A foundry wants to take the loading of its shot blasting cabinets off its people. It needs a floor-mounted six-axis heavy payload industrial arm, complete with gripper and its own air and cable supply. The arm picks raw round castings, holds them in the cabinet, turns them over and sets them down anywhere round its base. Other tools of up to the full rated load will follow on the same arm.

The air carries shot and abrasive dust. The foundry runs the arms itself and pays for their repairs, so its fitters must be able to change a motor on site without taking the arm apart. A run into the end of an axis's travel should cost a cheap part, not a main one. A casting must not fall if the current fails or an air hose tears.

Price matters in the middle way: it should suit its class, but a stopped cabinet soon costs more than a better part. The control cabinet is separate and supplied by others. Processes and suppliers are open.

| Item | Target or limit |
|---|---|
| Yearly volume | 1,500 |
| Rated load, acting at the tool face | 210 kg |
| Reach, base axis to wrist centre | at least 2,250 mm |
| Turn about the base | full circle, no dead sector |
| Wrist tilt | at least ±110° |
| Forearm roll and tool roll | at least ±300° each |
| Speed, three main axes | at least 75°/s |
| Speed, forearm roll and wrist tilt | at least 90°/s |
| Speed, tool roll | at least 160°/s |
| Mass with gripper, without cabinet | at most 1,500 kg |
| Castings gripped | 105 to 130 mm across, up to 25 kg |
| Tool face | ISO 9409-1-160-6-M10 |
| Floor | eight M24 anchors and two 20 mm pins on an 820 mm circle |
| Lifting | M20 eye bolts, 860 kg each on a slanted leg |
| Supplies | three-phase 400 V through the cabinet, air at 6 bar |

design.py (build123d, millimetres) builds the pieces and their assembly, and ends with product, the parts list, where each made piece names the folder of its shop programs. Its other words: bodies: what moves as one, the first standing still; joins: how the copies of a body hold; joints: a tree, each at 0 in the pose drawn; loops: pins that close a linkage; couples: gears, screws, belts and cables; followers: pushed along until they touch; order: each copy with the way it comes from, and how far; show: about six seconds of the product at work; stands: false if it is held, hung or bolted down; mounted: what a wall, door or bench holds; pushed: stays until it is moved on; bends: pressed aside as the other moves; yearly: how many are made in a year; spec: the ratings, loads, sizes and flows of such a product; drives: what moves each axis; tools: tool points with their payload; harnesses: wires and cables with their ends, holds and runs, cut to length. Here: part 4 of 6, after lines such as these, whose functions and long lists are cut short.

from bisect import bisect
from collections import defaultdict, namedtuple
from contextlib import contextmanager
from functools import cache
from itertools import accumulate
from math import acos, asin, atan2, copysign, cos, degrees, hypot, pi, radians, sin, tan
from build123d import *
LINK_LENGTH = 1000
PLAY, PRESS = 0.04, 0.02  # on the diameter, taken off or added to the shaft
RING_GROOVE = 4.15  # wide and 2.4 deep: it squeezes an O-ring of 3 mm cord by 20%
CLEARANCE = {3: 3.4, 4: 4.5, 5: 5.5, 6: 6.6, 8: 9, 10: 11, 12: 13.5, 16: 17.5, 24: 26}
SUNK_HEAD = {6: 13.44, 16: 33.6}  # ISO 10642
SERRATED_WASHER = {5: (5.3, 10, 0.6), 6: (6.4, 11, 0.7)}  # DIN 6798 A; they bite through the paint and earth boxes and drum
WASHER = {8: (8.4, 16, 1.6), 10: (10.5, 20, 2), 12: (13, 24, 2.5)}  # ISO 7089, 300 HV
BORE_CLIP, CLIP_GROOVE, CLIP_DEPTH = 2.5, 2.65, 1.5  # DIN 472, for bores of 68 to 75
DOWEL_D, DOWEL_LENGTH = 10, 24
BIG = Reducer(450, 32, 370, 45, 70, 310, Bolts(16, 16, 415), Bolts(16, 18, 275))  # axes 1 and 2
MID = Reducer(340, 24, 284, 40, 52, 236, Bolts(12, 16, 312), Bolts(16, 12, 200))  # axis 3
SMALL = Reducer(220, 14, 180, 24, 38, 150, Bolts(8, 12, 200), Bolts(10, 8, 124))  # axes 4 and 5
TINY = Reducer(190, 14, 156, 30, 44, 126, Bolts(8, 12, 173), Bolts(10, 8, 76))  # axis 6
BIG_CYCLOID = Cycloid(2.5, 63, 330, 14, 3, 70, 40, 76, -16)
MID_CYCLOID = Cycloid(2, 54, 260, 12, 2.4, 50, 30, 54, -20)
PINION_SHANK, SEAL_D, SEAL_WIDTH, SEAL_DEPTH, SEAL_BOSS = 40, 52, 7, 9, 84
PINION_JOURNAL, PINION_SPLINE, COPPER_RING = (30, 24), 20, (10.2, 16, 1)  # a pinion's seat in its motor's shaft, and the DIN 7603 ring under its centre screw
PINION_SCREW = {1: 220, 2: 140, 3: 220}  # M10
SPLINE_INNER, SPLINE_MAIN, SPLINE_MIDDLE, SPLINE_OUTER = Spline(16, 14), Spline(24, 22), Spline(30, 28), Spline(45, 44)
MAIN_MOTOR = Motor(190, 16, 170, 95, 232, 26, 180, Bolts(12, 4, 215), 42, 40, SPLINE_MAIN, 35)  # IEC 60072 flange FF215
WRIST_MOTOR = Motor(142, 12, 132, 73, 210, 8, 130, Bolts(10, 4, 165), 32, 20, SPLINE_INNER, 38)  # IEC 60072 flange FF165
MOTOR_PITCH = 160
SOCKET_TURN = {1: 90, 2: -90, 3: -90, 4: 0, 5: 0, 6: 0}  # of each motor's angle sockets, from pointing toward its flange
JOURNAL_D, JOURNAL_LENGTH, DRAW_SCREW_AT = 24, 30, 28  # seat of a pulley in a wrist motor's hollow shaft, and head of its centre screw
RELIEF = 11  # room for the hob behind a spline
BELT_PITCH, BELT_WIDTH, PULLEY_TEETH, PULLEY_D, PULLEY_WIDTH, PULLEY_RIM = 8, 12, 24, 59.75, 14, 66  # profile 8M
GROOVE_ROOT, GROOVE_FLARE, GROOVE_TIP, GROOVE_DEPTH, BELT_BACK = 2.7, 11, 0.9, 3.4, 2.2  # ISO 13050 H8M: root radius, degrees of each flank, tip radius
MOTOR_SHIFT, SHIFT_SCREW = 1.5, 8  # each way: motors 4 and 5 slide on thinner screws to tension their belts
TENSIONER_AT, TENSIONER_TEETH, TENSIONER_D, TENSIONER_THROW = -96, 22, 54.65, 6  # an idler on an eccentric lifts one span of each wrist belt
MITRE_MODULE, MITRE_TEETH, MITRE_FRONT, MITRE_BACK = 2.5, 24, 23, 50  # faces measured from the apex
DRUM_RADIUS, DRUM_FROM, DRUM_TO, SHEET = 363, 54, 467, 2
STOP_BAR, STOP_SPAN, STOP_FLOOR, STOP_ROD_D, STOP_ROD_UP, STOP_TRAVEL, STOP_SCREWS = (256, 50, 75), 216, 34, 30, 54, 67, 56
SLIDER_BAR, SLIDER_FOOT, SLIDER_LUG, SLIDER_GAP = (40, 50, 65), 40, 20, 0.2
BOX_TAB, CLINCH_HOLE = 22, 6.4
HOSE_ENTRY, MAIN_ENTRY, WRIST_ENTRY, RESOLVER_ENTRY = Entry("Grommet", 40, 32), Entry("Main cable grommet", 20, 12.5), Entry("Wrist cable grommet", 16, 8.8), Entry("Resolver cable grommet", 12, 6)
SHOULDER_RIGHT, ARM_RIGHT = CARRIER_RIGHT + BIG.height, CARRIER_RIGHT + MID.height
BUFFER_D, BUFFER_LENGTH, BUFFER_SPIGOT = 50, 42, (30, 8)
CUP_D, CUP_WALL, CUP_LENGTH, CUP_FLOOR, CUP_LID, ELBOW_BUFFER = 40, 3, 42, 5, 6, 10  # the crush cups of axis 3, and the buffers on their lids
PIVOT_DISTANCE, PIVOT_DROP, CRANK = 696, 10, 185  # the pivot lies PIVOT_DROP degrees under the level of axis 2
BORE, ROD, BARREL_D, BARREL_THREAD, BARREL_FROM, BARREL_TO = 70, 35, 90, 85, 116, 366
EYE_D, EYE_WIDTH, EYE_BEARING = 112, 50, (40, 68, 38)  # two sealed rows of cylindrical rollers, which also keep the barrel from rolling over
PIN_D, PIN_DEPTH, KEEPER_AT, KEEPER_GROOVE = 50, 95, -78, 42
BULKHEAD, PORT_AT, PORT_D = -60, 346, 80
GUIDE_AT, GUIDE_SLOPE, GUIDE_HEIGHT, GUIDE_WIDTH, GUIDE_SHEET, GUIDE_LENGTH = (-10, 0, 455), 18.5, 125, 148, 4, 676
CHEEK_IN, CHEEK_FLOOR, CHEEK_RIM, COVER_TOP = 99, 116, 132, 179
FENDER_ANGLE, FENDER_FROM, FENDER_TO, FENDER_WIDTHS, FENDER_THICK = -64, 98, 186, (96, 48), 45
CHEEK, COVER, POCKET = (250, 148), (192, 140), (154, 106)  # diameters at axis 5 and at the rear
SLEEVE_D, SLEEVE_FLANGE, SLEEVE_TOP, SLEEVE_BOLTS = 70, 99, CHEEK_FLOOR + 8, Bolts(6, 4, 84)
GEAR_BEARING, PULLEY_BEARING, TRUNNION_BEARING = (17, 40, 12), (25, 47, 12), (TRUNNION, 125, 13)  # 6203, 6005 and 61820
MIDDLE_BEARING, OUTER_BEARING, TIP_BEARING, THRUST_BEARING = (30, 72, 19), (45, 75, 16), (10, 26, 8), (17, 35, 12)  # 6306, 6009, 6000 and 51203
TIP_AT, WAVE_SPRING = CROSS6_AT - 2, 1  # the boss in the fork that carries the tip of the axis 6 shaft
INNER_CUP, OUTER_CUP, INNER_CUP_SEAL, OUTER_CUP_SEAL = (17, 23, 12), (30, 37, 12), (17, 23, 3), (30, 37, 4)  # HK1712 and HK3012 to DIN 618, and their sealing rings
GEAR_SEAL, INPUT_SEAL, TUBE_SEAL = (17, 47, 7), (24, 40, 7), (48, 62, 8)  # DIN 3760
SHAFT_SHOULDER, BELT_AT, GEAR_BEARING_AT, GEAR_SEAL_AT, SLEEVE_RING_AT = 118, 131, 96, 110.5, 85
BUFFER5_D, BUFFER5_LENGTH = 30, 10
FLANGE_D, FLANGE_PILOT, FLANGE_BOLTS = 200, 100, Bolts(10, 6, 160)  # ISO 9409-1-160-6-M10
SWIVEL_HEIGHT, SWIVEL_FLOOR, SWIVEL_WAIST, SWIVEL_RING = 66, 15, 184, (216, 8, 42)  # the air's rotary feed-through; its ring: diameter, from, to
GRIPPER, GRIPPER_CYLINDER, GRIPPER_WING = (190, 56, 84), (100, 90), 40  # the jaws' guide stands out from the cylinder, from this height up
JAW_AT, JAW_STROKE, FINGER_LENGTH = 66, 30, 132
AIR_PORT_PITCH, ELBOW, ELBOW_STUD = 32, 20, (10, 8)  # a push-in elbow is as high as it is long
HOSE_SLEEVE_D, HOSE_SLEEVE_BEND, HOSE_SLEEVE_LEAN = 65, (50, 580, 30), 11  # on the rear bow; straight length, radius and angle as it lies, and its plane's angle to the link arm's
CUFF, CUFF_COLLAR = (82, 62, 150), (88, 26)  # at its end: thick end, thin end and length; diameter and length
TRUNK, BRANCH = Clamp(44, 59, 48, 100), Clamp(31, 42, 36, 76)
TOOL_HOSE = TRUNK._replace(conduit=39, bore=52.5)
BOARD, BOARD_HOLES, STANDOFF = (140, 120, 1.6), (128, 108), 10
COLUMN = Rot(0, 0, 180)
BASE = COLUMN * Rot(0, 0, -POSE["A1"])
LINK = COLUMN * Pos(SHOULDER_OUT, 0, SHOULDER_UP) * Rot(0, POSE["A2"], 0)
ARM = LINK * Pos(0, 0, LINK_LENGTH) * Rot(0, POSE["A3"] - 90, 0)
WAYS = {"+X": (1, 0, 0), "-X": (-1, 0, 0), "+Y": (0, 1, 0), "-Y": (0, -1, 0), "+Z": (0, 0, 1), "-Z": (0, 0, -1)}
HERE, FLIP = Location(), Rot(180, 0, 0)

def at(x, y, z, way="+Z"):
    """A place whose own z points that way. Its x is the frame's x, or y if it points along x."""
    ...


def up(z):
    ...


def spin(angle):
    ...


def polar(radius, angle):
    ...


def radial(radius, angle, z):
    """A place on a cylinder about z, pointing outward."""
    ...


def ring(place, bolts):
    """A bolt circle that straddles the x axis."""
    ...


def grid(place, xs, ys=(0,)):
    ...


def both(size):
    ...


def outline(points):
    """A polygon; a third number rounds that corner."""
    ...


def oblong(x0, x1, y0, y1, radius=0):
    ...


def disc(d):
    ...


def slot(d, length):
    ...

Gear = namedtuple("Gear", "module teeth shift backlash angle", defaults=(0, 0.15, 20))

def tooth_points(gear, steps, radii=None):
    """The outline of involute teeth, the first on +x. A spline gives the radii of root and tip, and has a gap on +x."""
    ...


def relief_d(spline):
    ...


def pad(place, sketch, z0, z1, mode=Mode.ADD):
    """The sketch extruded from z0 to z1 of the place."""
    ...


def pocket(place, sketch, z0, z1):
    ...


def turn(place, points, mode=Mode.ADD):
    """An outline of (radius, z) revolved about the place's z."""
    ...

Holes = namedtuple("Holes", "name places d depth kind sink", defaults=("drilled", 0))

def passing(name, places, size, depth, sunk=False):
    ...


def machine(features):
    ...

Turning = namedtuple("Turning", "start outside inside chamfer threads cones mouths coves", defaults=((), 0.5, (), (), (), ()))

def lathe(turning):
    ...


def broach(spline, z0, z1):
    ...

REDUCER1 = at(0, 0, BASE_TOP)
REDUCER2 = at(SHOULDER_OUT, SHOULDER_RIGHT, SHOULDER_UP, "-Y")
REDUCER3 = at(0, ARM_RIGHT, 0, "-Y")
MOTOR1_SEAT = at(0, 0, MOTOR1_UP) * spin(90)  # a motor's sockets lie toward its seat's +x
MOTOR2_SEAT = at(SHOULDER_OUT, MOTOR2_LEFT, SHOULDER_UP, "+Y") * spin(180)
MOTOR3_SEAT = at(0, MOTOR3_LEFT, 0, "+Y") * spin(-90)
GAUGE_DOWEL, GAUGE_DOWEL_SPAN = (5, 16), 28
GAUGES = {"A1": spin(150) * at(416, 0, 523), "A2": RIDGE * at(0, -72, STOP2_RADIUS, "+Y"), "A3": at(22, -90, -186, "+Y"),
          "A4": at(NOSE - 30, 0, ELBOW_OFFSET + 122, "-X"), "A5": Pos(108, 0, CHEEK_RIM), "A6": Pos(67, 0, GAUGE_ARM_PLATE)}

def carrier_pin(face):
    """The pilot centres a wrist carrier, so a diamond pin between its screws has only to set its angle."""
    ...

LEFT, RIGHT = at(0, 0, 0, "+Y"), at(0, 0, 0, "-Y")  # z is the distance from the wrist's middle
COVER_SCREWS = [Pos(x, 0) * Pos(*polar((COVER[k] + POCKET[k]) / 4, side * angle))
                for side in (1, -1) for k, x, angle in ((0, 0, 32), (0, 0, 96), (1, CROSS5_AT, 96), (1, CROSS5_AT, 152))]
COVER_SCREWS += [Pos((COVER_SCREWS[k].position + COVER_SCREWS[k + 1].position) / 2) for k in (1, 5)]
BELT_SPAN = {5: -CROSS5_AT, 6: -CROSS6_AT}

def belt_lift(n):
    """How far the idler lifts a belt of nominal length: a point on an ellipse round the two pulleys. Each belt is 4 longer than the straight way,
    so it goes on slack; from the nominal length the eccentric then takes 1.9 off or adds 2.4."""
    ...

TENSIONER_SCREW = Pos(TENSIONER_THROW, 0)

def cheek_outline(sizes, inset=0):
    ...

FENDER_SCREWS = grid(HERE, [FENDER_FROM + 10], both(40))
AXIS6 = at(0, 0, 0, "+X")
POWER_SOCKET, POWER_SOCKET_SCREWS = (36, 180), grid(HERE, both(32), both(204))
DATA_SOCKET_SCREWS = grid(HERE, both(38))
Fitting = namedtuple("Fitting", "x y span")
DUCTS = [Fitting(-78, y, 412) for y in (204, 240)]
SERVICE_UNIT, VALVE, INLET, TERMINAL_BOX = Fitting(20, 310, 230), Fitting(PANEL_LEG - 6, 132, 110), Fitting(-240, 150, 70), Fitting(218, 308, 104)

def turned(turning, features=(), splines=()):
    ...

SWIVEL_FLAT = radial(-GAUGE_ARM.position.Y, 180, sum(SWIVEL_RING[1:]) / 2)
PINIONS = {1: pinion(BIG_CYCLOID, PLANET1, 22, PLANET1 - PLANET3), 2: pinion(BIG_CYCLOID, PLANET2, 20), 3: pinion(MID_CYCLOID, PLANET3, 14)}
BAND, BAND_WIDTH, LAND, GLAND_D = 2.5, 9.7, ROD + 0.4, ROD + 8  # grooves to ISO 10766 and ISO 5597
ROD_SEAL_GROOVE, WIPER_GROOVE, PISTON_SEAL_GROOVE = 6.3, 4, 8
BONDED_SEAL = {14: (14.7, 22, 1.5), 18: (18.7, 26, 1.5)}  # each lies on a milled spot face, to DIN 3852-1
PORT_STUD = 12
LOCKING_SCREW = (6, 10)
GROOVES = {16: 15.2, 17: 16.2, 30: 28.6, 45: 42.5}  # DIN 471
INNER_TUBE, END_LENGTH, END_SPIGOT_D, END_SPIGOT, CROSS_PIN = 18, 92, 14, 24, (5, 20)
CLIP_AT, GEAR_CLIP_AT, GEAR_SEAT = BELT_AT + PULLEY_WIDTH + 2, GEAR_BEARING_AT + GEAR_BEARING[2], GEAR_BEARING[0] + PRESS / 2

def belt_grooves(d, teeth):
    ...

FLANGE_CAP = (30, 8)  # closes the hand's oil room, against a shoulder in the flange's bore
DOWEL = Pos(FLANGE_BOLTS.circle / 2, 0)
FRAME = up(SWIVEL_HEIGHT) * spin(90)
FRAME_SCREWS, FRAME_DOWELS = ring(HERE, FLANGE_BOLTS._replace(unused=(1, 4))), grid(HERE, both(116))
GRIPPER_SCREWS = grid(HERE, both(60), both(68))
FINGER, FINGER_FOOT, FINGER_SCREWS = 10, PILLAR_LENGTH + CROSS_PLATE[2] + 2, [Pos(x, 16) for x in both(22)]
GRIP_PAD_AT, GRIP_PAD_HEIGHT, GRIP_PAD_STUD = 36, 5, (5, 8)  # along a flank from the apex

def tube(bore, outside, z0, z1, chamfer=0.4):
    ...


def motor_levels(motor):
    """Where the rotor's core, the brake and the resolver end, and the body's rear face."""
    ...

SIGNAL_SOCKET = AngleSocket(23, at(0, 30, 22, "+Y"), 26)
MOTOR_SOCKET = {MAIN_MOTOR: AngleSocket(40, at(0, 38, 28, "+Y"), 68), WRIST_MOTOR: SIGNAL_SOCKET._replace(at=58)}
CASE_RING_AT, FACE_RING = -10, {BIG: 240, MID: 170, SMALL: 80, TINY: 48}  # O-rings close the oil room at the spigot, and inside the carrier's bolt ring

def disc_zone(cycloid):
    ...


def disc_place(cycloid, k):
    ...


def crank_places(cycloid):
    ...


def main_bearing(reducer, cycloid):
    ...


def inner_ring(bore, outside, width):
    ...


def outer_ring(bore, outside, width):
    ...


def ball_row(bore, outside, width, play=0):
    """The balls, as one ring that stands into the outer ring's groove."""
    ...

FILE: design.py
# ================================================================ Bought: gears, belts, bearings, seals
def mitre_screw(radius):
    return radial(radius, 0, MITRE_BACK - RELIEF / 2)


def mitre_gear(spline, collar):
    """Its apex is the origin. The gaps are those of the equivalent spur gear on the back cone, drawn in to the apex."""
    m, pitch = MITRE_MODULE, MITRE_MODULE * MITRE_TEETH / 2
    twin, tip = Gear(m, round(MITRE_TEETH * 2 ** 0.5), backlash=0.25), m / 2 ** 0.5
    gap = [Vector(*p).rotate(Axis.Z, -180 / twin.teeth) - Vector(m * twin.teeth / 2, 0) for p in tooth_points(twin, 2)[4:12]]
    gap = [gap[0] + Vector(1, -0.5), *gap, gap[-1] + Vector(1, 0.5)]
    cone = [Vector(pitch + p.X / 2 ** 0.5, p.Y, pitch - p.X / 2 ** 0.5) for p in gap]
    with BuildPart() as part:
        turn(HERE, [(0, MITRE_FRONT), (MITRE_FRONT * (pitch + tip) / (pitch - tip), MITRE_FRONT), (pitch + tip, pitch - tip), (pitch - 4, pitch + 4), (22, pitch + 4),
                    (22, MITRE_BACK - 1), (collar / 2, MITRE_BACK - 1), (collar / 2, MITRE_BACK), (0, MITRE_BACK)])
        with PolarLocations(0, MITRE_TEETH, start_angle=180 / MITRE_TEETH):
            add(Solid.make_loft([Wire.make_polygon([p * k for p in cone]) for k in (0.65, 1.05)], ruled=True), mode=Mode.SUBTRACT)
        broach(spline, MITRE_FRONT, MITRE_BACK)
        pocket(mitre_screw(relief_d(spline) / 2), disc(5), 0, 20)
    return part.part


def make_mitre_gear():
    return mitre_gear(SPLINE_INNER, 24)


def make_hollow_mitre_gear():
    return mitre_gear(SPLINE_MIDDLE, 40)


def belt(span, lift=0):
    """Its teeth are drawn on the free spans."""
    wheels = [(-span / 2, 0), (span / 2, 0), (span / 2 + TENSIONER_AT, lift)][:3 if lift else 2]
    wrapped = lambda d: Face(outline(wheels).outer_wire().offset_2d(d / 2)) if lift else slot(d, span)
    band = wrapped(PULLEY_D + 2 * BELT_BACK) - wrapped(PULLEY_D + PLAY)
    with BuildPart() as part:
        with BuildSketch():
            add(band)
            for (ax, ay), (bx, by) in zip(wheels, [*wheels[1:], wheels[0]]):
                with Locations(Pos((ax + bx) / 2, (ay + by) / 2) * spin(degrees(atan2(by - ay, bx - ax))) * Pos(0, 1.2 - PULLEY_D / 2)):
                    with GridLocations(BELT_PITCH, 0, int((hypot(bx - ax, by - ay) - 36) / BELT_PITCH) + 1, 1):
                        Rectangle(4.4, 4)
        extrude(amount=BELT_WIDTH)
    return part.part


def make_motor_belt():
    return belt(MOTOR_PITCH)


def make_belt_5():
    return belt(BELT_SPAN[5], belt_lift(5))


def make_belt_6():
    return belt(BELT_SPAN[6], belt_lift(6))


TENSIONER_TOP = BELT_AT + BELT_WIDTH + 1 - CHEEK_FLOOR
TENSIONER_HEAD, TENSIONER_HUB = TENSIONER_TOP - 1, 30


def make_tensioner_hub():
    hub = Turning(0, [(TENSIONER_HUB, TENSIONER_TOP - 9), (TENSIONER_HUB + 8, TENSIONER_TOP - 3), (TENSIONER_HUB, TENSIONER_TOP + 2)])
    mouth = TENSIONER_SCREW * up(TENSIONER_TOP + 2)
    return turned(hub, [passing("screw", [mouth], 8, TENSIONER_TOP + 2), Holes("head", [mouth], 14, TENSIONER_TOP + 2 - TENSIONER_HEAD),
                        Holes("pin spanner", grid(mouth, [-10], both(12)), 3, 5)])


def make_tensioner_roller():
    d, low = TENSIONER_HUB + PLAY, TENSIONER_TOP - BELT_WIDTH - 1
    with BuildPart() as part:
        lathe(Turning(low, [(TENSIONER_D, TENSIONER_TOP + 1)], [(d, TENSIONER_TOP - 9.05), (d + 8, TENSIONER_TOP - 2.95), (d, TENSIONER_TOP + 1)]))
        pocket(HERE, belt_grooves(TENSIONER_D, TENSIONER_TEETH), low, low + PULLEY_WIDTH)
    return part.part


def make_gear_inner_ring():
    return inner_ring(*GEAR_BEARING)


def make_gear_outer_ring():
    return outer_ring(*GEAR_BEARING)


def make_pulley_inner_ring():
    return inner_ring(*PULLEY_BEARING)


def make_pulley_outer_ring():
    return outer_ring(*PULLEY_BEARING)


def make_middle_inner_ring():
    return inner_ring(*MIDDLE_BEARING)


def make_middle_outer_ring():
    return outer_ring(*MIDDLE_BEARING)


def make_tube_inner_ring():
    return inner_ring(*OUTER_BEARING)


def make_tube_outer_ring():
    return outer_ring(*OUTER_BEARING)


def make_trunnion_inner_ring():
    return inner_ring(*TRUNNION_BEARING) + ball_row(*TRUNNION_BEARING)


def make_trunnion_outer_ring():
    return outer_ring(*TRUNNION_BEARING) - ball_row(*TRUNNION_BEARING, PLAY)


def make_eye_inner_ring():
    return inner_ring(*EYE_BEARING)


def make_eye_outer_ring():
    return outer_ring(*EYE_BEARING)


def make_tip_inner_ring():
    return inner_ring(*TIP_BEARING) + ball_row(*TIP_BEARING)


def make_tip_outer_ring():
    return outer_ring(*TIP_BEARING) - ball_row(*TIP_BEARING, PLAY)


def make_thrust_inner_ring():
    """The shaft washer, with the balls."""
    bore, outside, width = THRUST_BEARING
    return tube(bore, outside, 0, width - 4)


def make_thrust_outer_ring():
    """The housing washer."""
    bore, outside, width = THRUST_BEARING
    return tube(bore + 0.2, outside, width - 4, width)


def make_wave_spring():
    """Drawn flat, in the room that it fills; free, it is 2.4 high."""
    return tube(TIP_BEARING[1] - 6, TIP_BEARING[1] - 0.3, 0, WAVE_SPRING, 0)


def needle_cup(bore, outside, width):
    return tube(bore + PLAY, outside + 3 * PRESS, 0, width, 0.3)


def make_inner_needle_bearing():
    return needle_cup(*INNER_CUP)


def make_outer_needle_bearing():
    return needle_cup(*OUTER_CUP)


def circlip(groove, outside, thick):
    with BuildPart() as part:
        with BuildSketch():
            with Locations((-0.4, 0)):
                Circle(outside / 2)
            add(oblong(groove / 2 - 2, outside / 2 + 2, -5.5, 5.5, 1.5))
            Circle(groove / 2, mode=Mode.SUBTRACT)
            add(oblong(0, outside, -1, 1), mode=Mode.SUBTRACT)
            with Locations(*((outside / 2 - 0.4, y) for y in both(6.4))):
                Circle(0.85, mode=Mode.SUBTRACT)
        extrude(amount=thick)
    return part.part


def make_circlip_16():
    return circlip(GROOVES[16], 19.4, 1)


def make_circlip_17():
    return circlip(GROOVES[17], 20.4, 1)


def make_circlip_30():
    return circlip(GROOVES[30], 35, 1.5)


def make_circlip_45():
    return circlip(GROOVES[45], 51, 1.75)


def bore_clip(bore):
    r = bore / 2
    with BuildPart() as part:
        with BuildSketch():
            Circle(r + CLIP_DEPTH)
            with Locations((1.4, 0)):
                Circle(r - 3.5, mode=Mode.SUBTRACT)
            add(oblong(r - 8.5, r - 2, -12, 12, 2))
            add(oblong(0, bore, -6, 6), mode=Mode.SUBTRACT)
            with Locations(*((r - 5, y) for y in both(18))):
                Circle(1.5, mode=Mode.SUBTRACT)
        extrude(amount=BORE_CLIP)
    return part.part


def make_bore_circlip_68():
    return bore_clip(EYE_BEARING[1])


def make_bore_circlip_72():
    return bore_clip(MIDDLE_BEARING[1])


def make_bore_circlip_75():
    return bore_clip(OUTER_BEARING[1])


def lip_seal(shaft, outside, width):
    """Its open side, toward the oil, looks to +z. Drawn as it sits: free, its jacket is larger and its lip smaller."""
    lip, rim, wall = shaft / 2, outside / 2, round(0.23 * width, 1)
    with BuildPart() as part:
        turn(HERE, [(lip + 0.6 * wall, 0), (rim, 0), (rim, width), (rim - wall, width), (rim - wall, wall), (lip + 1.6 * wall, wall), (lip + 1.4 * wall, 0.85 * width),
                    (lip, 0.8 * width), (lip, 0.65 * width)])
    return part.part


def make_pinion_seal():
    return lip_seal(PINION_SHANK, SEAL_D, SEAL_WIDTH)


def make_gear_shaft_seal():
    return lip_seal(*GEAR_SEAL)


def make_input_seal():
    return lip_seal(*INPUT_SEAL)


def make_tube_seal():
    return lip_seal(*TUBE_SEAL)


def make_inner_cup_seal():
    return lip_seal(*INNER_CUP_SEAL)


def make_outer_cup_seal():
    return lip_seal(*OUTER_CUP_SEAL)


def o_ring(bore):
    with BuildPart() as part:
        Torus(bore / 2 + 1.5, 1.5)
    return part.part


def u_cup(bore, outside, height):
    """Its lips look to +z, and stand 0.3 into rod and groove."""
    r0, r1 = bore / 2, outside / 2
    with BuildPart() as part:
        turn(HERE, [(r0 + 0.1, 0), (r1 - 0.1, 0), (r1 - 0.1, height / 2), (r1 + 0.3, height - 0.6), (r1 - 0.3, height), (r1 - 1.4, height), ((r0 + r1) / 2, height / 2),
                    (r0 + 1.4, height), (r0 + 0.3, height), (r0 - 0.3, height - 0.6), (r0 + 0.1, height / 2)])
    return part.part


def make_rod_seal():
    return u_cup(ROD, GLAND_D, ROD_SEAL_GROOVE - 0.6)


def make_piston_seal():
    return u_cup(BORE - 10, BORE, PISTON_SEAL_GROOVE - 0.7)


def make_wiper():
    r = ROD / 2
    with BuildPart() as part:
        turn(HERE, [(r + 0.6, 0), (GLAND_D / 2, 0), (GLAND_D / 2, WIPER_GROOVE), (r + 2, WIPER_GROOVE), (r + 2, 7), (r + 0.5, 9), (r - 0.3, 9), (r + 0.6, 5)])
    return part.part


def guide_band(bore, outside):
    with BuildPart() as part:
        lathe(Turning(0.1, [(outside, BAND_WIDTH - 0.1)], [(bore, BAND_WIDTH - 0.1)], 0.3))
        pocket(HERE, oblong(0, outside, -1, 1), 0, BAND_WIDTH)
    return part.part


def make_rod_guide_band():
    return guide_band(ROD, ROD + 2 * BAND)


def make_piston_guide_band():
    return guide_band(BORE - 2 * BAND, BORE - 2 * PLAY)


def make_filling_coupling():
    with BuildPart() as part:
        lathe(Turning(-PORT_STUD, [(14, 0), (15, 16), (20, 34)]))
        hexagon(22, 0, 9)
    return part.part


def make_bursting_disc_plug():
    """The disc lies between the bore of its stud and two outlets to the sides."""
    with BuildPart() as part:
        lathe(Turning(-PORT_STUD, [(14, 0), (18, 20)]))
        hexagon(22, 0, 10)
        pocket(HERE, disc(6), -PORT_STUD, 11)
        pocket(at(0, 0, 14.5, "+X"), disc(5), *both(20))
    return part.part


def make_bonded_seal(size):
    """A steel ring with a rubber lip inside, drawn as it sits."""
    bore, outside, thick = BONDED_SEAL[size]
    return tube(bore, outside, 0, thick, 0)


def make_locking_screw():
    return make_screw("Set screw", *LOCKING_SCREW)


def make_breather():
    with BuildPart() as part:
        lathe(Turning(-5, [(5, 0), (7, 8)], [(2.5, 6), (0, 8)], 0.3))
        hexagon(8, 0, 3)
        pocket(HERE, disc(2.5), 0, 3)
    return part.part


def make_sleeve_seal():
    return o_ring(SLEEVE_D - 5)


def make_stud_seal():
    return o_ring(20.5)


def make_barrel_seal():
    return o_ring(75)


def make_cover_gasket():
    with BuildPart() as part:
        pad(HERE, cheek_outline(COVER, 0.5) - cheek_outline(POCKET), 0, 1)
        with Locations(*COVER_SCREWS):
            Hole(CLEARANCE[6] / 2)
    return part.part


def make_oil_plug():
    with BuildPart() as part:
        lathe(Turning(-10, [(18, 0)]))
        hexagon(8, -5, 0, Mode.SUBTRACT)
    return part.part


def make_port_cap():
    return turned(Turning(-10, [(PORT_D + 0.5, 0), (PORT_D + 14, 5)], [(PORT_D - 6, 1), (0, 5)], 1.5))


def make_flange_cap():
    return turned(Turning(0, [(FLANGE_CAP[0] + 0.5, FLANGE_CAP[1])], [(FLANGE_CAP[0] - 3.5, FLANGE_CAP[1] - 2), (0, FLANGE_CAP[1])]))


def make_dust_cap():
    """Drawn as it sits, stretched over a zeroing cartridge's nose."""
    return turned(Turning(6, [(16, 18)], [(12.6, 16), (0, 18)]))


def make_hole_plug():
    return turned(Turning(0, [(9, 7)]))


def grommet(entry):
    lip, groove = entry.hole + min(entry.hole / 4 + 1, 8), SHEET / 2 + entry.hole / 50
    return turned(Turning(-groove - 2.5, [(entry.hole + min(entry.hole / 10, 2), -groove), (entry.hole, groove), (lip, groove + 2.5)], [(entry.cable, groove + 2.5)], 0.8))


def make_grommet():
    return grommet(HOSE_ENTRY)


def make_main_cable_grommet():
    return grommet(MAIN_ENTRY)


def make_wrist_cable_grommet():
    return grommet(WRIST_ENTRY)


def make_resolver_cable_grommet():
    return grommet(RESOLVER_ENTRY)


def make_accumulator():
    with BuildPart() as part:
        turn(HERE, [(4, -14), (9, -14), (9, 0), (17, 0), (17, 16), (55, 16, 36), (55, 136, 42), (11, 136), (11, 152), (0, 152), (0, 131), (50, 131, 37), (50, 21, 31), (4, 21)])
        hexagon(36, 1, 15)
        pocket(HERE, disc(8), -14, 22)
    return part.part


# ================================================================ Bought: buffers, clamps, sockets, pneumatics
BUFFER_CORE, BUFFER_FOOT, BUFFER_COLLAR = 36, 12, 20  # the steel collar ends short of the stop pin's tip


def make_buffer_core():
    return turned(Turning(-BUFFER_SPIGOT[1], [(BUFFER_SPIGOT[0] - 2 * PLAY, 0), (BUFFER_D, BUFFER_COLLAR), (BUFFER_CORE, BUFFER_LENGTH)], [(CLEARANCE[16], BUFFER_FOOT), (25, BUFFER_LENGTH)]))


def make_buffer():
    return tube(BUFFER_CORE, BUFFER_D, BUFFER_COLLAR, BUFFER_LENGTH, 1.5)


def make_stop_buffer():
    """A block that fills the bracket's section. Drawn as it sits, stretched over the rod: free, its bore is 29."""
    with BuildPart() as part:
        pad(HERE, oblong(*both(STOP_BAR[1]), *both(2 * (STOP_ROD_UP - STOP_FLOOR)), 3), 0, STOP_SPAN / 2 - STOP_TRAVEL - SLIDER_BAR[0] / 2)
        Hole(STOP_ROD_D / 2 - 0.1)
    return part.part


def make_elbow_buffer():
    return turned(Turning(-10, [(10, 0), (CUP_D, ELBOW_BUFFER)]))


def make_wrist_buffer():
    return turned(Turning(-10, [(8, 0), (BUFFER5_D, BUFFER5_LENGTH)]))


FENDER_FLOOR = 14  # its steel insert, under the screws' heads


def make_fender():
    """A rubber block under the wrist: it meets the sill of the cabinet's door before the castings do."""
    root, tip = (width / 2 for width in FENDER_WIDTHS)
    with BuildPart() as part:
        pad(HERE, outline([(FENDER_FROM, -root, 6), (FENDER_FROM + 30, -root, 10), (FENDER_TO, -tip, 10), (FENDER_TO, tip, 10), (FENDER_FROM + 30, root, 10), (FENDER_FROM, root, 6)]), 0, FENDER_THICK)
        fillet(part.faces().sort_by(Axis.Z)[-1].edges(), 2)
        machine([passing("screws", [up(FENDER_FLOOR) * p for p in FENDER_SCREWS], 8, FENDER_FLOOR), Holes("heads", [up(FENDER_THICK) * p for p in FENDER_SCREWS], 15, FENDER_THICK - FENDER_FLOOR)])
    return part.part


CLAMP_FOOT, TIE_UP = 12, 44


def hose_clamp(clamp):
    with BuildPart() as part:
        pad(HERE, slot(24, clamp.span), 0, CLAMP_FOOT)
        pad(HERE, oblong(*both(0.7 * clamp.bore), -12, 12), 0, clamp.up)
        turn(at(0, 0, clamp.up, "+Y"), [(0, -17), (clamp.bore / 2 + 9, -17, 4), (clamp.bore / 2 + 9, 17, 4), (0, 17)])
        r = clamp.bore / 2
        turn(at(0, 0, clamp.up, "+Y"), [(0, -17), (r + 3, -17), (r, -9), (r, 9), (r + 3, 17), (0, 17)], Mode.SUBTRACT)
        machine([passing("screws", grid(up(CLAMP_FOOT), both(clamp.span)), 8, CLAMP_FOOT)])
    return part.part


def make_trunk_clamp():
    return hose_clamp(TRUNK)


def make_tool_hose_clamp():
    return hose_clamp(TOOL_HOSE)


def make_guide_ring():
    """A clamp with a trumpet in front, over which the hanging end bends."""
    r = TOOL_HOSE.bore / 2
    with BuildPart() as part:
        add(hose_clamp(TOOL_HOSE))
        turn(at(0, 0, TOOL_HOSE.up, "+Y"), [(r + 4, 14), (r + 8, 14), (r + 21, 24, 3), (r + 19, 33, 3), (r + 8, 28, 10), (r + 4, 20)])
    return part.part


CROTCH, LIMB, LIMB_SPIGOT = Pos(0, 50, TRUNK.up), 85, 30
OUTLETS = {"tool outlet": (TOOL_HOSE, CROTCH * LEFT), "motor outlet": (BRANCH, CROTCH * spin(-40) * LEFT)}


def make_conduit_branch():
    """A Y piece that grips the end of each of three conduits"""
    limbs = [(TRUNK, CROTCH * RIGHT, CROTCH.position.Y), *((clamp, place, LIMB) for clamp, place in OUTLETS.values())]
    with BuildPart() as part:
        add(hose_clamp(TRUNK))
        pad(Pos(0, CROTCH.position.Y), oblong(-8, 8, -CROTCH.position.Y, LIMB), 0, TRUNK.up)
        for clamp, place, length in limbs:
            pad(place, disc(clamp.bore + 10), -12, length + 12)
        for clamp, place, length in limbs:
            pocket(place, disc(clamp.bore), -6, length + 17)
        pad(OUTLETS["tool outlet"][1], disc(TOOL_HOSE.bore + 10) - disc(TOOL_HOSE.bore + 3), LIMB, LIMB + LIMB_SPIGOT)  # for the sleeve
    return part.part


def make_hose_sleeve():
    """Rubber, stretched over the Y piece's mouth. It stiffens the foot of the tool hose's bow, and its cuff takes the rub."""
    (thick, thin, length), (collar, wide), (straight, radius, angle), r = CUFF, CUFF_COLLAR, HOSE_SLEEVE_BEND, TOOL_HOSE.bore / 2
    cuff = Pos(radius, 0, straight) * Rot(0, angle, 0) * Pos(-radius, 0, -5)
    with BuildPart() as part:
        revolve(up(straight) * (disc(HOSE_SLEEVE_D) - disc(2 * r + 2)), Axis((radius, 0, straight), WAYS["+Y"]), angle)
        turn(HERE, [(r + 4.3, 2), (r + 10, 2, 2), (r + 10, straight, 2), (r, straight), (r, LIMB_SPIGOT), (r + 4.3, LIMB_SPIGOT)])  # 2% under the spigot
        turn(cuff, [(r, 0), (collar / 2, 0, 5), (collar / 2, wide, 3), (thick / 2, wide + 4), (thick / 2, length / 2, 100), (thin / 2, length, 1.5), (r, length)])
    return part.part


def make_branch_clamp():
    return hose_clamp(BRANCH)


def make_tie_post():
    """A stud with a bridge for a cable tie; the bundle lies over it along y."""
    with BuildPart() as part:
        pad(HERE, disc(8), -12, 0)
        hexagon(17, 0, TIE_UP - 12)
        pad(HERE, oblong(-9, 9, -14, 14, 2), TIE_UP - 12, TIE_UP)
        pocket(at(0, 0, TIE_UP - 6, "+X"), oblong(-6, 6, -2, 2), -10, 10)
    return part.part


def make_power_socket():
    """A heavy-duty bulkhead socket, with one header inside for each motor."""
    wide, high = POWER_SOCKET
    with BuildPart() as part:
        pad(HERE, oblong(*both(46), *both(high + 38), 5), 0, 4)
        pad(HERE, oblong(*both(wide), *both(high), 3), -12, 0)
        pad(HERE, oblong(*both(wide + 6), *both(high + 6), 6), 4, 22)
        pocket(HERE, oblong(*both(wide), *both(high), 3), 12, 22)
        for y in both(high - 60):  # studs for the locking levers
            pad(at(0, y, 8, "+X"), disc(6), *both(wide + 18))
        with Locations(up(12)):
            with GridLocations(10, 14, 3, 12):
                Cylinder(2, 12, mode=Mode.SUBTRACT)
        machine([passing("screws", [up(4) * p for p in POWER_SOCKET_SCREWS], 5, 4)])
    return part.part


def make_data_socket():
    with BuildPart() as part:
        pad(HERE, oblong(-25, 25, -14, 14, 5), 0, 4)
        lathe(Turning(-8, [(20, 0), (23, 22)], [(0, 10), (19, 22)]))
        with Locations(*DATA_SOCKET_SCREWS):
            Hole(CLEARANCE[5] / 2)
    return part.part


LUG = 3


def lugs(fitting, wide=14):
    pad(HERE, slot(wide, fitting.span), 0, LUG)
    machine([passing("screws", grid(up(LUG), both(fitting.span)), 5, LUG)])


def make_wiring_duct():
    with BuildPart() as part:
        lugs(DUCTS[0], 12)
        pad(AXIS6, oblong(-14, 14, 0, 34, 2) - oblong(-12, 12, LUG, 32), *both(DUCTS[0].span - 14))
    return part.part


SERVICE_PORTS = grid(up(44), (-15, 70))


def make_air_regulator():
    """Filter and regulator, on the rail of the service unit."""
    with BuildPart() as part:
        lugs(SERVICE_UNIT, 20)
        pad(Pos(-75, 0), oblong(-23, 23, -20, 20, 4), LUG, 52)
        turn(at(-75, 0, 28, "+Y"), [(0, -52), (18, -52, 10), (18, 30), (21, 30), (20, 60, 4), (0, 60)])
        pad(at(0, 0, 28, "+X"), disc(22), -104, 104)
        for place in SERVICE_PORTS:
            pad(place, oblong(-22, 22, -22, 22, 4), LUG - place.position.Z, 0)
        machine([Holes("ports", SERVICE_PORTS, 18, 12)])
    return part.part


def make_shut_off_valve():
    with BuildPart() as part:
        turn(HERE, [(0, -10), (9, -10), (9, 14), (22, 14), (20, 30, 4), (0, 30)])
        hexagon(36, 0, 10)
    return part.part


def dial_case(place):
    turn(place, [(0, 0), (25, 0), (25, 20), (22, 20), (22, 18), (0, 18)])


def make_pressure_gauge():
    with BuildPart() as part:
        pad(HERE, disc(18), -10, 0)
        dial_case(HERE)
    return part.part


def make_oil_gauge():
    with BuildPart() as part:
        pad(HERE, disc(18), -PORT_STUD, 0)
        hexagon(27, 0, 12)
        dial_case(up(12))
    return part.part


def make_solenoid_valve():
    with BuildPart() as part:
        lugs(VALVE)
        pad(HERE, oblong(-42, 42, -26, 26, 4), LUG, 44)
        pad(Pos(-22, 0), oblong(-15, 15, -15, 15, 3), 44, 66)
        for y in (-16, 0, 16):
            pad(at(42, y, 30, "+X"), disc(13), 0, 6)
    return part.part


def make_air_inlet():
    with BuildPart() as part:
        lugs(INLET)
        pad(HERE, oblong(-26, 26, -20, 20, 4), LUG, 64)
        turn(at(0, 0, 50, "+Y"), [(4, -52), (7, -52), (7, -36), (11, -36), (11, 26), (4, 26)])
    return part.part


def make_terminal_box():
    with BuildPart() as part:
        lugs(TERMINAL_BOX)
        pad(HERE, oblong(*both(90), *both(110), 6), LUG, 38)
        pad(HERE, oblong(*both(92), *both(112), 7), 38, 50)
        machine([Holes("lid screws", grid(up(50), both(74), both(94)), 8, 3)])
    return part.part


JAW_SLOT, GRIPPER_FLOOR = GRIPPER[2] - 26, 19  # floors of the jaws' T-slot and of the screws' counterbores
JAW_SCREWS = [at(0, side * 15, FINGER_FOOT, way) * Pos(x, -side * 16) for side, way in ((1, "+Y"), (-1, "-Y")) for x in both(22)]


HOLDING_VALVE, HOLDING_HEIGHT = Fitting(-GRIPPER[0] / 2, (GRIPPER_WING + GRIPPER[2]) / 2, 32), 16
HOLDING_SEAT = at(HOLDING_VALVE.x, 0, HOLDING_VALVE.y, "-X") * spin(90)  # its x points to the flange
HOLDING_SCREWS, HOLDING_PORTS = grid(HOLDING_SEAT, both(HOLDING_VALVE.span)), grid(up(HOLDING_HEIGHT), [0], both(AIR_PORT_PITCH))
SWIVEL_BLOCK = FRAME * at(HOLDING_VALVE.x - HOLDING_HEIGHT, 0, -11.5, "-X") * spin(90)
SWIVEL_INLETS = [radial(SWIVEL_RING[0] / 2 + 3, angle, SWIVEL_FLAT.position.Z) for angle in (145, 160)]
SWIVEL_OUTLETS = [place * spin(180) for place in grid(SWIVEL_BLOCK, [0], both(AIR_PORT_PITCH))]
SWIVEL_THREADS = Holes("frame screws", [FRAME * p for p in FRAME_SCREWS], 10, 25)
ELBOW_MOUTH = at(ELBOW, 0, ELBOW, "+X")


def make_swivel_rotor():
    """Two air ways lead from the ring through it, so that no hose has to follow axis 6. Its foot is to ISO 9409-1-160-6-M10."""
    _, low, high = SWIVEL_RING
    with BuildPart() as part:
        lathe(Turning(-5, [(FLANGE_PILOT - 2 * PLAY, 0), (FLANGE_D - 4, low), (SWIVEL_WAIST - 2 * PLAY, high), (FLANGE_D - 4, SWIVEL_HEIGHT)], [(80, SWIVEL_HEIGHT)], 1))
        pad(SWIVEL_BLOCK, oblong(*both(19), *both(AIR_PORT_PITCH + 22), 3), -20, 0)
        machine([passing("tool screws", ring(up(SWIVEL_FLOOR), FLANGE_BOLTS), 10, SWIVEL_FLOOR), Holes("heads", ring(up(SWIVEL_HEIGHT), FLANGE_BOLTS), 18, SWIVEL_HEIGHT - SWIVEL_FLOOR),
                 Holes("dowels", [DOWEL * FLIP, *(FRAME * p for p in FRAME_DOWELS)], DOWEL_D, 15), SWIVEL_THREADS, Holes("outlets", SWIVEL_OUTLETS, ELBOW_STUD[0], ELBOW_STUD[1] + 2)])
    return part.part


def make_swivel_ring():
    d, low, high = SWIVEL_RING
    with BuildPart() as part:
        add(tube(SWIVEL_WAIST, d, low + 0.1, high - 0.1, 2))
        pocket(SWIVEL_FLAT, oblong(*both(d), *both(d)), 0, 10)
        for place in SWIVEL_INLETS:
            pad(place, disc(20), -8, 0)
        machine([Holes("stay", [SWIVEL_FLAT], 6, 8), Holes("inlets", SWIVEL_INLETS, 4, 12)])
    return part.part


def make_elbow_fitting():
    size, stud = ELBOW_STUD
    with BuildPart() as part:
        lathe(Turning(-stud, [(size, 0), (13, ELBOW)]))
        hexagon(15, 0, 7)
        pad(up(ELBOW) * AXIS6, oblong(*both(16), *both(16), 4), -8, 8)
        pad(ELBOW_MOUTH, disc(15), -ELBOW, -3)
        pad(ELBOW_MOUTH, disc(12), -3, 0)
        pocket(ELBOW_MOUTH, disc(8), -ELBOW - 4, 0)
        pocket(HERE, disc(6), -stud, ELBOW)
    return part.part


def make_holding_valve():
    """It lies on the gripper's two ports, and shuts the air in if a hose tears"""
    with BuildPart() as part:
        lugs(HOLDING_VALVE, 11)
        pad(HERE, oblong(*both(20), *both(AIR_PORT_PITCH + 22), 3), 0, HOLDING_HEIGHT)
        machine([Holes("ports", HOLDING_PORTS, ELBOW_STUD[0], ELBOW_STUD[1] + 2)])
    return part.part


def make_gripper_body():
    long, wide, high = GRIPPER
    with BuildPart() as part:
        pad(HERE, oblong(*both(GRIPPER_CYLINDER[0]), *both(GRIPPER_CYLINDER[1]), 6), 0, high)
        pad(HERE, oblong(*both(long), *both(wide), 3), GRIPPER_WING, high)
        pocket(HERE, oblong(*both(2 * JAW_AT + 40), -22, 22), JAW_SLOT, JAW_SLOT + 14)
        pocket(HERE, oblong(*both(2 * JAW_AT + 40), -15.05, 15.05), JAW_SLOT, high)
        pad(HERE, oblong(*both(2 * (JAW_AT - JAW_STROKE) - 40), -16, 16), JAW_SLOT + 14, high)
        machine([passing("screws", [up(high) * p for p in GRIPPER_SCREWS], 8, high), Holes("heads", [up(high) * p for p in GRIPPER_SCREWS], 15, high - GRIPPER_FLOOR),
                 Holes("holding valve", HOLDING_SCREWS, 5, 8)])
    return part.part


def make_grip_pad():
    """Twelve carbide points on a hexagon head with a stud"""
    with BuildPart() as part:
        lathe(Turning(-GRIP_PAD_STUD[1], [(GRIP_PAD_STUD[0], 1)]))
        hexagon(13, 0, GRIP_PAD_HEIGHT - 1.2)
        with BuildSketch(Plane.XY.offset(GRIP_PAD_HEIGHT - 1.2)):
            with Locations(*(place for place in GridLocations(3, 3, 4, 4).local_locations if place.position.length < 5)):
                Rectangle(2.6, 2.6)
        extrude(amount=1.2, taper=45)
    return part.part


def make_gripper_jaw():
    """With its rack, which lies beside the other jaw's."""
    with BuildPart() as part:
        pad(HERE, oblong(-20, 20, -21.95, 21.95), JAW_SLOT + 0.05, JAW_SLOT + 13.95)
        pad(HERE, oblong(-20, 20, -15, 15), JAW_SLOT + 1, FINGER_FOOT + 28)
        pad(HERE, oblong(-JAW_AT - 5, 0, 0.45, 12), JAW_SLOT + 1, JAW_SLOT + 12)
        pocket(HERE, oblong(-20, 0, -13, 0.45), JAW_SLOT, JAW_SLOT + 13)
        machine([Holes("finger screws", JAW_SCREWS, 8, 13)])
    return part.part


# ================================================================ Standard parts
def hexagon(flats, z0, z1, mode=Mode.ADD):
    pad(HERE, outline([polar(flats / 3 ** 0.5, angle) for angle in range(0, 360, 60)]), z0, z1, mode)


# Cap screws are of grade 12.9, the others 10.9; all that have no lock nut go in with threadlocker.
KEYS = {3: 2.5, 5: 4, 6: 5, 8: 6, 10: 8, 12: 10, 16: 14}
STANDARDS = {"Screw": "ISO4762", "Button screw": "ISO7380", "Sunk screw": "ISO10642", "Hex bolt": "ISO4017", "Set screw": "ISO4026", "Pan screw": "ISO7045"}


def make_screw(kind, size, length):
    r = size / 2
    shank = [(0, -length), (r - 0.6, -length), (r, 0.6 - length)]
    with BuildPart() as part:
        if kind == "Screw":
            head = {6: 10, 8: 13, 10: 16, 12: 18, 16: 24}[size] / 2
            turn(HERE, [*shank, (r, 0), (head, 0), (head, 0.9 * size), (head - 0.09 * size, size), (0, size)])
            hexagon(KEYS[size], 0.45 * size, size, Mode.SUBTRACT)
        elif kind == "Button screw":
            head, high = {5: 9.5, 6: 10.5}[size] / 2, 0.55 * size
            turn(HERE, [*shank, (r, 0), (head, 0), (head, 0.15 * high), (0.9 * head, 0.4 * high), (0.45 * head, high), (0, high)])
            hexagon(KEYS[size] - 1, 0.3 * high, high, Mode.SUBTRACT)
        elif kind == "Sunk screw":
            turn(HERE, [*shank, (r, r - SUNK_HEAD[size] / 2), (SUNK_HEAD[size] / 2, 0), (0, 0)])
            hexagon({6: 4, 16: 10}[size], -0.44 * size, 0, Mode.SUBTRACT)
        elif kind == "Hex bolt":
            turn(HERE, [*shank, (r, 0), (0, 0)])
            hexagon(1.6 * size, 0, 0.64 * size)
        elif kind == "Set screw":
            turn(HERE, [*shank, (r, 0), (0, 0)])
            hexagon(r, -0.65 * size, 0, Mode.SUBTRACT)
        else:
            head, high = 2.8, 2.4
            turn(HERE, [*shank, (r, 0), (head, 0), (head, high / 2), (0.62 * head, high), (0, high)])
            for angle in (0, 90):
                pocket(spin(angle), oblong(*both(head), *both(size / 5)), high / 2, high)
    return part.part


def nut(size, flats, height):
    with BuildPart() as part:
        turn(HERE, [(size / 2, 0), (0.49 * flats, 0), (0.6 * flats, 0.08 * flats), (0.6 * flats, height - 0.08 * flats), (0.49 * flats, height), (size / 2, height)])
        hexagon(flats, 0, height, Mode.INTERSECT)
    return part.part


def make_lock_nut():
    with BuildPart() as part:
        add(nut(8, 13, 6.8))
        turn(HERE, [(4, 6.8), (6.1, 6.8), (5.2, 9.2), (4, 9.2)])
    return part.part


def make_eye_nut():
    return nut(24, 36, 12)


def make_clinch_nut():
    return turned(Turning(-0.9, [(CLINCH_HOLE, 0), (8.7, 2)], [(5, 2)], chamfer=0))


def make_standoff():
    return tube(3, 4.2, 0, STANDOFF, 0)


def make_cross_pin():
    return turned(Turning(0, [CROSS_PIN]))


def make_dowel():
    return turned(Turning(0, [(DOWEL_D, DOWEL_LENGTH)], chamfer=1))


PIN_SHANK_OVER = 0.02  # ground to r6, for a hole of H7


def make_diamond_pin(d, length):
    """Its upper half is relieved to two narrow lands on y, a little under size: the hole may stand a fiftieth of d off along x."""
    lands = disc(0.992 * d) & outline([(0.4 * d, 0), (0, 0.63 * d), (-0.4 * d, 0), (0, -0.63 * d)])
    with BuildPart() as part:
        lathe(Turning(0, [(d + PIN_SHANK_OVER, length)], chamfer=d / 10))
        pocket(HERE, disc(2 * d) - lands, length / 2, length)
    return part.part


def make_gauge_dowel():
    return turned(Turning(0, [GAUGE_DOWEL]))


def make_serrated_washer(size):
    bore, outside, thick = SERRATED_WASHER[size]
    with BuildPart() as part:
        pad(HERE, outline([polar(outside / 2 - 0.6 * (k % 2), 15 * k) for k in range(24)]) - disc(bore), 0, thick)
    return part.part


def make_earth_stud():
    return turned(Turning(0, [(5, 12)]))


def make_earth_nut():
    return nut(5, 8, 4.7)


def make_copper_ring():
    bore, outside, thick = COPPER_RING
    return tube(bore, outside, 0, thick, 0)

def make_washer(size):
    bore, outside, thick = WASHER[size]
    return tube(bore, outside, 0, thick, 0)


# ================================================================ Copies, and the order in which they go together
PLACES, BODIES, JOINS, BENCHES = defaultdict(list), defaultdict(list), [], [[]]


def xyz(vector):
    return [round(v, 6) + 0.0 for v in vector]


def point(place):
    return xyz(place.position)


def way(place):
    return xyz(Plane(place).z_dir)


def clocked(place, other):
    """The place, turned about its z until its x is the other's."""
    return Plane(place.position, x_dir=Plane(other).x_dir, z_dir=Plane(place).z_dir).location


def copy(piece, body, place):
    PLACES[piece].append(place)
    BODIES[body].append(f"{piece}-{len(PLACES[piece])}")
    return BODIES[body][-1]


def step(copies, side, travel):
    """The copies come down the z of the side."""
    BENCHES[-1].append({"put": copies, "from": way(side), "travel": travel} if BENCHES[-1] else {"put": copies})


def put(piece, body, places, travel=0, side=None, **joins):
    """Copies of a piece, each from its own +z unless a side is given; press=, snap= and the like name what holds them."""
    sides = defaultdict(list)
    for place in places if isinstance(places, list) else [places]:
        name = copy(piece, body, place)
        sides[tuple(way(side or place))].append((name, side or place))
        JOINS.extend([name, other, kind] for kind, other in joins.items())
    for copies in sides.values():
        step([name for name, _ in copies], copies[0][1], travel)
    return name


def screws(kind, size, length, body, places, travel=0):
    put(f"{kind} M{size}x{length}", body, places, travel or length + 2)


def screws_on_washers(size, length, body, places):
    put(f"Washer M{size}", body, places, 6)
    screws("Screw", size, length, body, [place * up(WASHER[size][2]) for place in places])


def earthing_screws(size, length, places):
    put(f"Serrated washer M{size}", "base", places, 4)
    screws("Button screw", size, length, "base", [place * up(SERRATED_WASHER[size][2]) for place in places])


@contextmanager
def bench(name, side, travel):
    """A sub-assembly: built aside, then put in as one."""
    BENCHES.append([])
    yield
    steps = BENCHES.pop()
    BENCHES[-1].append({"group": name, "steps": steps})
    step([f"@{name}"], side, travel)


def bearing(kind, place, inner, outer, side, travel):
    """Inner and outer: the body of each ring, and the copy that it is pressed on or into."""
    rings = [copy(f"{kind} {ring} ring", body, place) for ring, (body, _) in (("inner", inner), ("outer", outer))]
    JOINS.extend([ring, seat, "press"] for ring, (_, seat) in zip(rings, (inner, outer)) if seat)
    step(rings, side, travel)


def hose_holder(piece, clamp, body, place, screw=25, nuts=False):
    name = put(piece, body, place, 20)
    screws("Screw", 8, screw + 5 * nuts, body, grid(place * up(CLAMP_FOOT), both(clamp.span)))
    if nuts:
        put("Lock nut", body, grid(place * FLIP * up(GUIDE_SHEET), both(clamp.span)), 16)
    return {"by": name, "at": point(place * up(clamp.up)), "along": way(place * LEFT)}


def fasten_case(reducer, body, place):
    screws("Screw", reducer.case_bolts.size, {BIG: 60, MID: 45}.get(reducer, 30), body, ring(place * up(reducer.flange), reducer.case_bolts))


def fasten_carrier(reducer, body, place, thick, travel=0):
    screws("Screw", reducer.carrier_bolts.size, {BIG.d: 55, MID.d: 50, TINY.d: 25}.get(reducer.d, 30), body, ring(place * up(reducer.height + thick), reducer.carrier_bolts), travel)


# A main axis: its reducer, the bodies and places of its case and carrier, and the body and seat of its motor
Gearbox = namedtuple("Gearbox", "name reducer cycloid case_on case carrier_on carrier motor_on seat")
GEARBOXES = {
    1: Gearbox("Big", BIG, BIG_CYCLOID, "base", BASE * REDUCER1, "column", COLUMN * REDUCER1, "column", COLUMN * MOTOR1_SEAT),
    2: Gearbox("Big", BIG, BIG_CYCLOID, "column", COLUMN * REDUCER2, "link arm", LINK * at(0, SHOULDER_RIGHT, 0, "-Y") * spin(PIVOT_DROP), "column", COLUMN * MOTOR2_SEAT),
    3: Gearbox("Elbow", MID, MID_CYCLOID, "forearm", ARM * REDUCER3, "link arm", LINK * up(LINK_LENGTH) * REDUCER3, "forearm", ARM * MOTOR3_SEAT),
}
PARTS, SOCKETS, HOLDS = defaultdict(dict), {}, {}  # copies of each axis' drive; mouths of the motors' sockets; hose clamps


def fit_reducer(n):
    box, parts = GEARBOXES[n], PARTS[n]
    cycloid, (z0, z1), part = box.cycloid, disc_zone(box.cycloid), lambda name, body, place: copy(f"{box.name} {name}", body, place)
    parts["case"], parts["carrier"] = part("case", box.case_on, box.case), part("carrier", box.carrier_on, box.carrier)
    parts["cranks"] = [part("crankshaft", f"crank {n}.{k}", box.carrier * place) for k, place in enumerate(crank_places(cycloid), 1)]
    parts["discs"] = [part(f"{name} disc", f"disc {n}.{k + 1}", box.carrier * disc_place(cycloid, k)) for k, name in enumerate(("first", "second"))]
    rings = [part(f"{ring} ring", body, box.case * up(z)) for z in (z0 - main_bearing(box.reducer, cycloid)[2], z1) for ring, body in (("inner", box.carrier_on), ("outer", box.case_on))]
    seals = [part("lip seal", box.case_on, box.case), part("spigot seal", box.case_on, box.case * up(CASE_RING_AT)), part("face seal", box.carrier_on, box.case * up(box.reducer.height - 1.2))]
    step([parts["case"], parts["carrier"], *parts["cranks"], *parts["discs"], *rings, *seals], box.case, 80)
    fasten_case(box.reducer, box.case_on, box.case)


def fit_motor(n, body, seat, tip=None, clock=None):
    """The motor of axis n goes in with the pinion or pulley on its tip."""
    motor, kind = (MAIN_MOTOR, "Main") if n <= 3 else (WRIST_MOTOR, "Wrist")
    place, parts, rear = seat * FLIP, PARTS[n], motor_levels(motor)[-1]
    shaft = clocked(place, clock or place)

    def socket(name, size, side):
        foot = place * at(motor.body / 2, side * motor.socket, rear + size.at, "+X") * spin(SOCKET_TURN[n])
        return copy(f"{kind} {name} socket", body, foot), foot * size.mouth

    with bench(f"motor {n}", seat, 230 if n <= 3 else 90):
        parts["stator"], parts["rotor"] = copy(f"{kind} stator", body, place), copy(f"{kind} rotor", f"rotor {n}", shaft)
        others = [copy(f"{kind} {name}", body, place) for name in ("brake", "resolver", "motor cover", "motor cap")[:3 if n <= 3 else 4]]
        SOCKETS[n] = socket("power" if n <= 3 else "motor", MOTOR_SOCKET[motor], 1), socket("motor", SIGNAL_SOCKET, -1)
        step([parts["stator"], parts["rotor"], *others, *(name for name, _ in SOCKETS[n])], seat, 0)
        if n <= 3:
            parts["tip"] = put(tip, f"rotor {n}", shaft, 60)
            head = shaft * PINIONS[n][1][0].places[0]
            put("Copper ring", f"rotor {n}", head, 65)
            screws("Screw", 10, PINION_SCREW[n], f"rotor {n}", head * up(COPPER_RING[2]), PINION_SCREW[n] + 65)
        elif tip:
            parts["tip"] = put(tip, f"rotor {n}", shaft, 60)
            screws("Screw", 6, 80, f"rotor {n}", shaft * up(DRAW_SCREW_AT))
    heads = ring(seat * up(motor.thick), motor.bolts)
    if n in (4, 5):
        screws_on_washers(SHIFT_SCREW, 30, body, heads)
    else:
        screws("Screw", motor.bolts.size, 40 if n <= 3 else 30, body, heads)


def fit_main_motor(n):
    box = GEARBOXES[n]
    fit_motor(n, box.motor_on, box.seat, f"Pinion {n}", box.carrier)


def fit_gauges(body, frame, holder, *axes):
    for axis in axes:
        cartridge = put("Zeroing cartridge", body, frame * GAUGES[axis], 12, press=holder)
        put("Dust cap", body, frame * GAUGES[axis], 12, press=cartridge)


def fit_balancer_pin(body, place, holder, angle):
    put("Balancer pin", body, place, PIN_DEPTH + 5, press=holder)
    put("Set screw M10x20", body, place * radial(KEEPER_GROOVE / 2 + 20, angle, KEEPER_AT), 40)


def fit_buffers(body, frame, places):
    for place in places:
        step([copy(piece, body, frame * place) for piece in ("Buffer core", "Buffer")], frame * place, 20)
    screws("Screw", 16, 50, body, [frame * place * up(BUFFER_FOOT) for place in places])


def fit_crush_cup(seat):
    cup, lid = put("Crush cup", "forearm", seat, 10), seat * up(CUP_LENGTH)
    screws("Screw", 8, 20, "forearm", seat * up(CUP_FLOOR), CUP_LENGTH + 20)  # later the key reaches it through the lid's thread
    put("Cup lid", "forearm", lid, 10, press=cup)
    put("Elbow buffer", "forearm", lid * up(CUP_LID), 14)


def fit_mitre(piece, shaft_d, body, place):
    name = put(piece, body, place, 60, place * FLIP)
    screws("Set screw", 5, 10, body, place * mitre_screw(shaft_d / 2) * up(10))
    return name


def fit_cartridge(body, on, place, pulley=None):
    """A gear shaft with two bearings in its sleeve. Those with a pulley lead out of the oil: they are sealed, and turned by half a tooth."""
    turning, shaft = place * spin(180 / MITRE_TEETH if pulley else 0), f"Gear shaft-{len(PLACES['Gear shaft']) + 1}"
    with bench(body, place, 110):
        sleeve = put("Cartridge sleeve", on, place)
        bearing("Gear", place * up(MITRE_BACK), (body, shaft), (on, None), place * FLIP, 15)
        put("Gear shaft", body, turning, 110)
        bearing("Gear", place * up(GEAR_BEARING_AT), (body, shaft), (on, None), place, 60)
        put("Circlip 17", body, turning * up(GEAR_CLIP_AT), 46, snap=shaft)
        gear = fit_mitre("Mitre gear", relief_d(SPLINE_INNER), body, turning)
        if pulley:
            put("Gear shaft seal", on, place * up(GEAR_SEAL_AT + GEAR_SEAL[2]) * FLIP, 44, place, press=sleeve)
            put("Sleeve seal", on, place * up(SLEEVE_RING_AT + RING_GROOVE / 2), 70, place * FLIP)
            pulley = put(pulley, body, turning, 40)
            put("Circlip 16", body, turning * up(CLIP_AT), 6, snap=shaft)
    screws("Sunk screw", 6, 16, on, ring(place * up(SLEEVE_TOP), SLEEVE_BOLTS))
    PARTS[body] = {"shaft": shaft, "gear": gear, "pulley": pulley}


def fit_belt(piece, body, place):
    BENCHES[-1].append({"put": [copy(piece, body, place)], "in_place": "threaded"})


def fit_dowels(body, places, holder, dowel="Dowel", diamond="Diamond pin"):
    """A round pin, and a diamond pin that bears only across the line between the two."""
    first, second = places
    put(dowel, body, first, 16, press=holder)
    put(diamond, body, Plane(second.position, x_dir=second.position - first.position, z_dir=Plane(second).z_dir).location, 16, press=holder)


def fit_wrist_reducer(n, name, reducer, case_on, case, carrier_on, carrier, shaft, travel):
    PARTS[n].update(case=copy(f"{name} case", case_on, case), carrier=copy(f"{name} carrier", carrier_on, carrier),
                    eccentric=copy(f"Eccentric shaft {n}", f"input {n}", shaft))
    seals = copy(f"{name} spigot seal", case_on, case * up(CASE_RING_AT)), copy(f"{name} face seal", carrier_on, case * up(reducer.height - 1.2))
    step([*(PARTS[n][part] for part in ("case", "carrier", "eccentric")), *seals], case, travel)
    fasten_case(reducer, case_on, case)
    if reducer is SMALL:
        put("Diamond pin", carrier_on, carrier_pin(carrier * up(reducer.height - DOWEL_LENGTH / 2)), 16, press=PARTS[n]["carrier"])
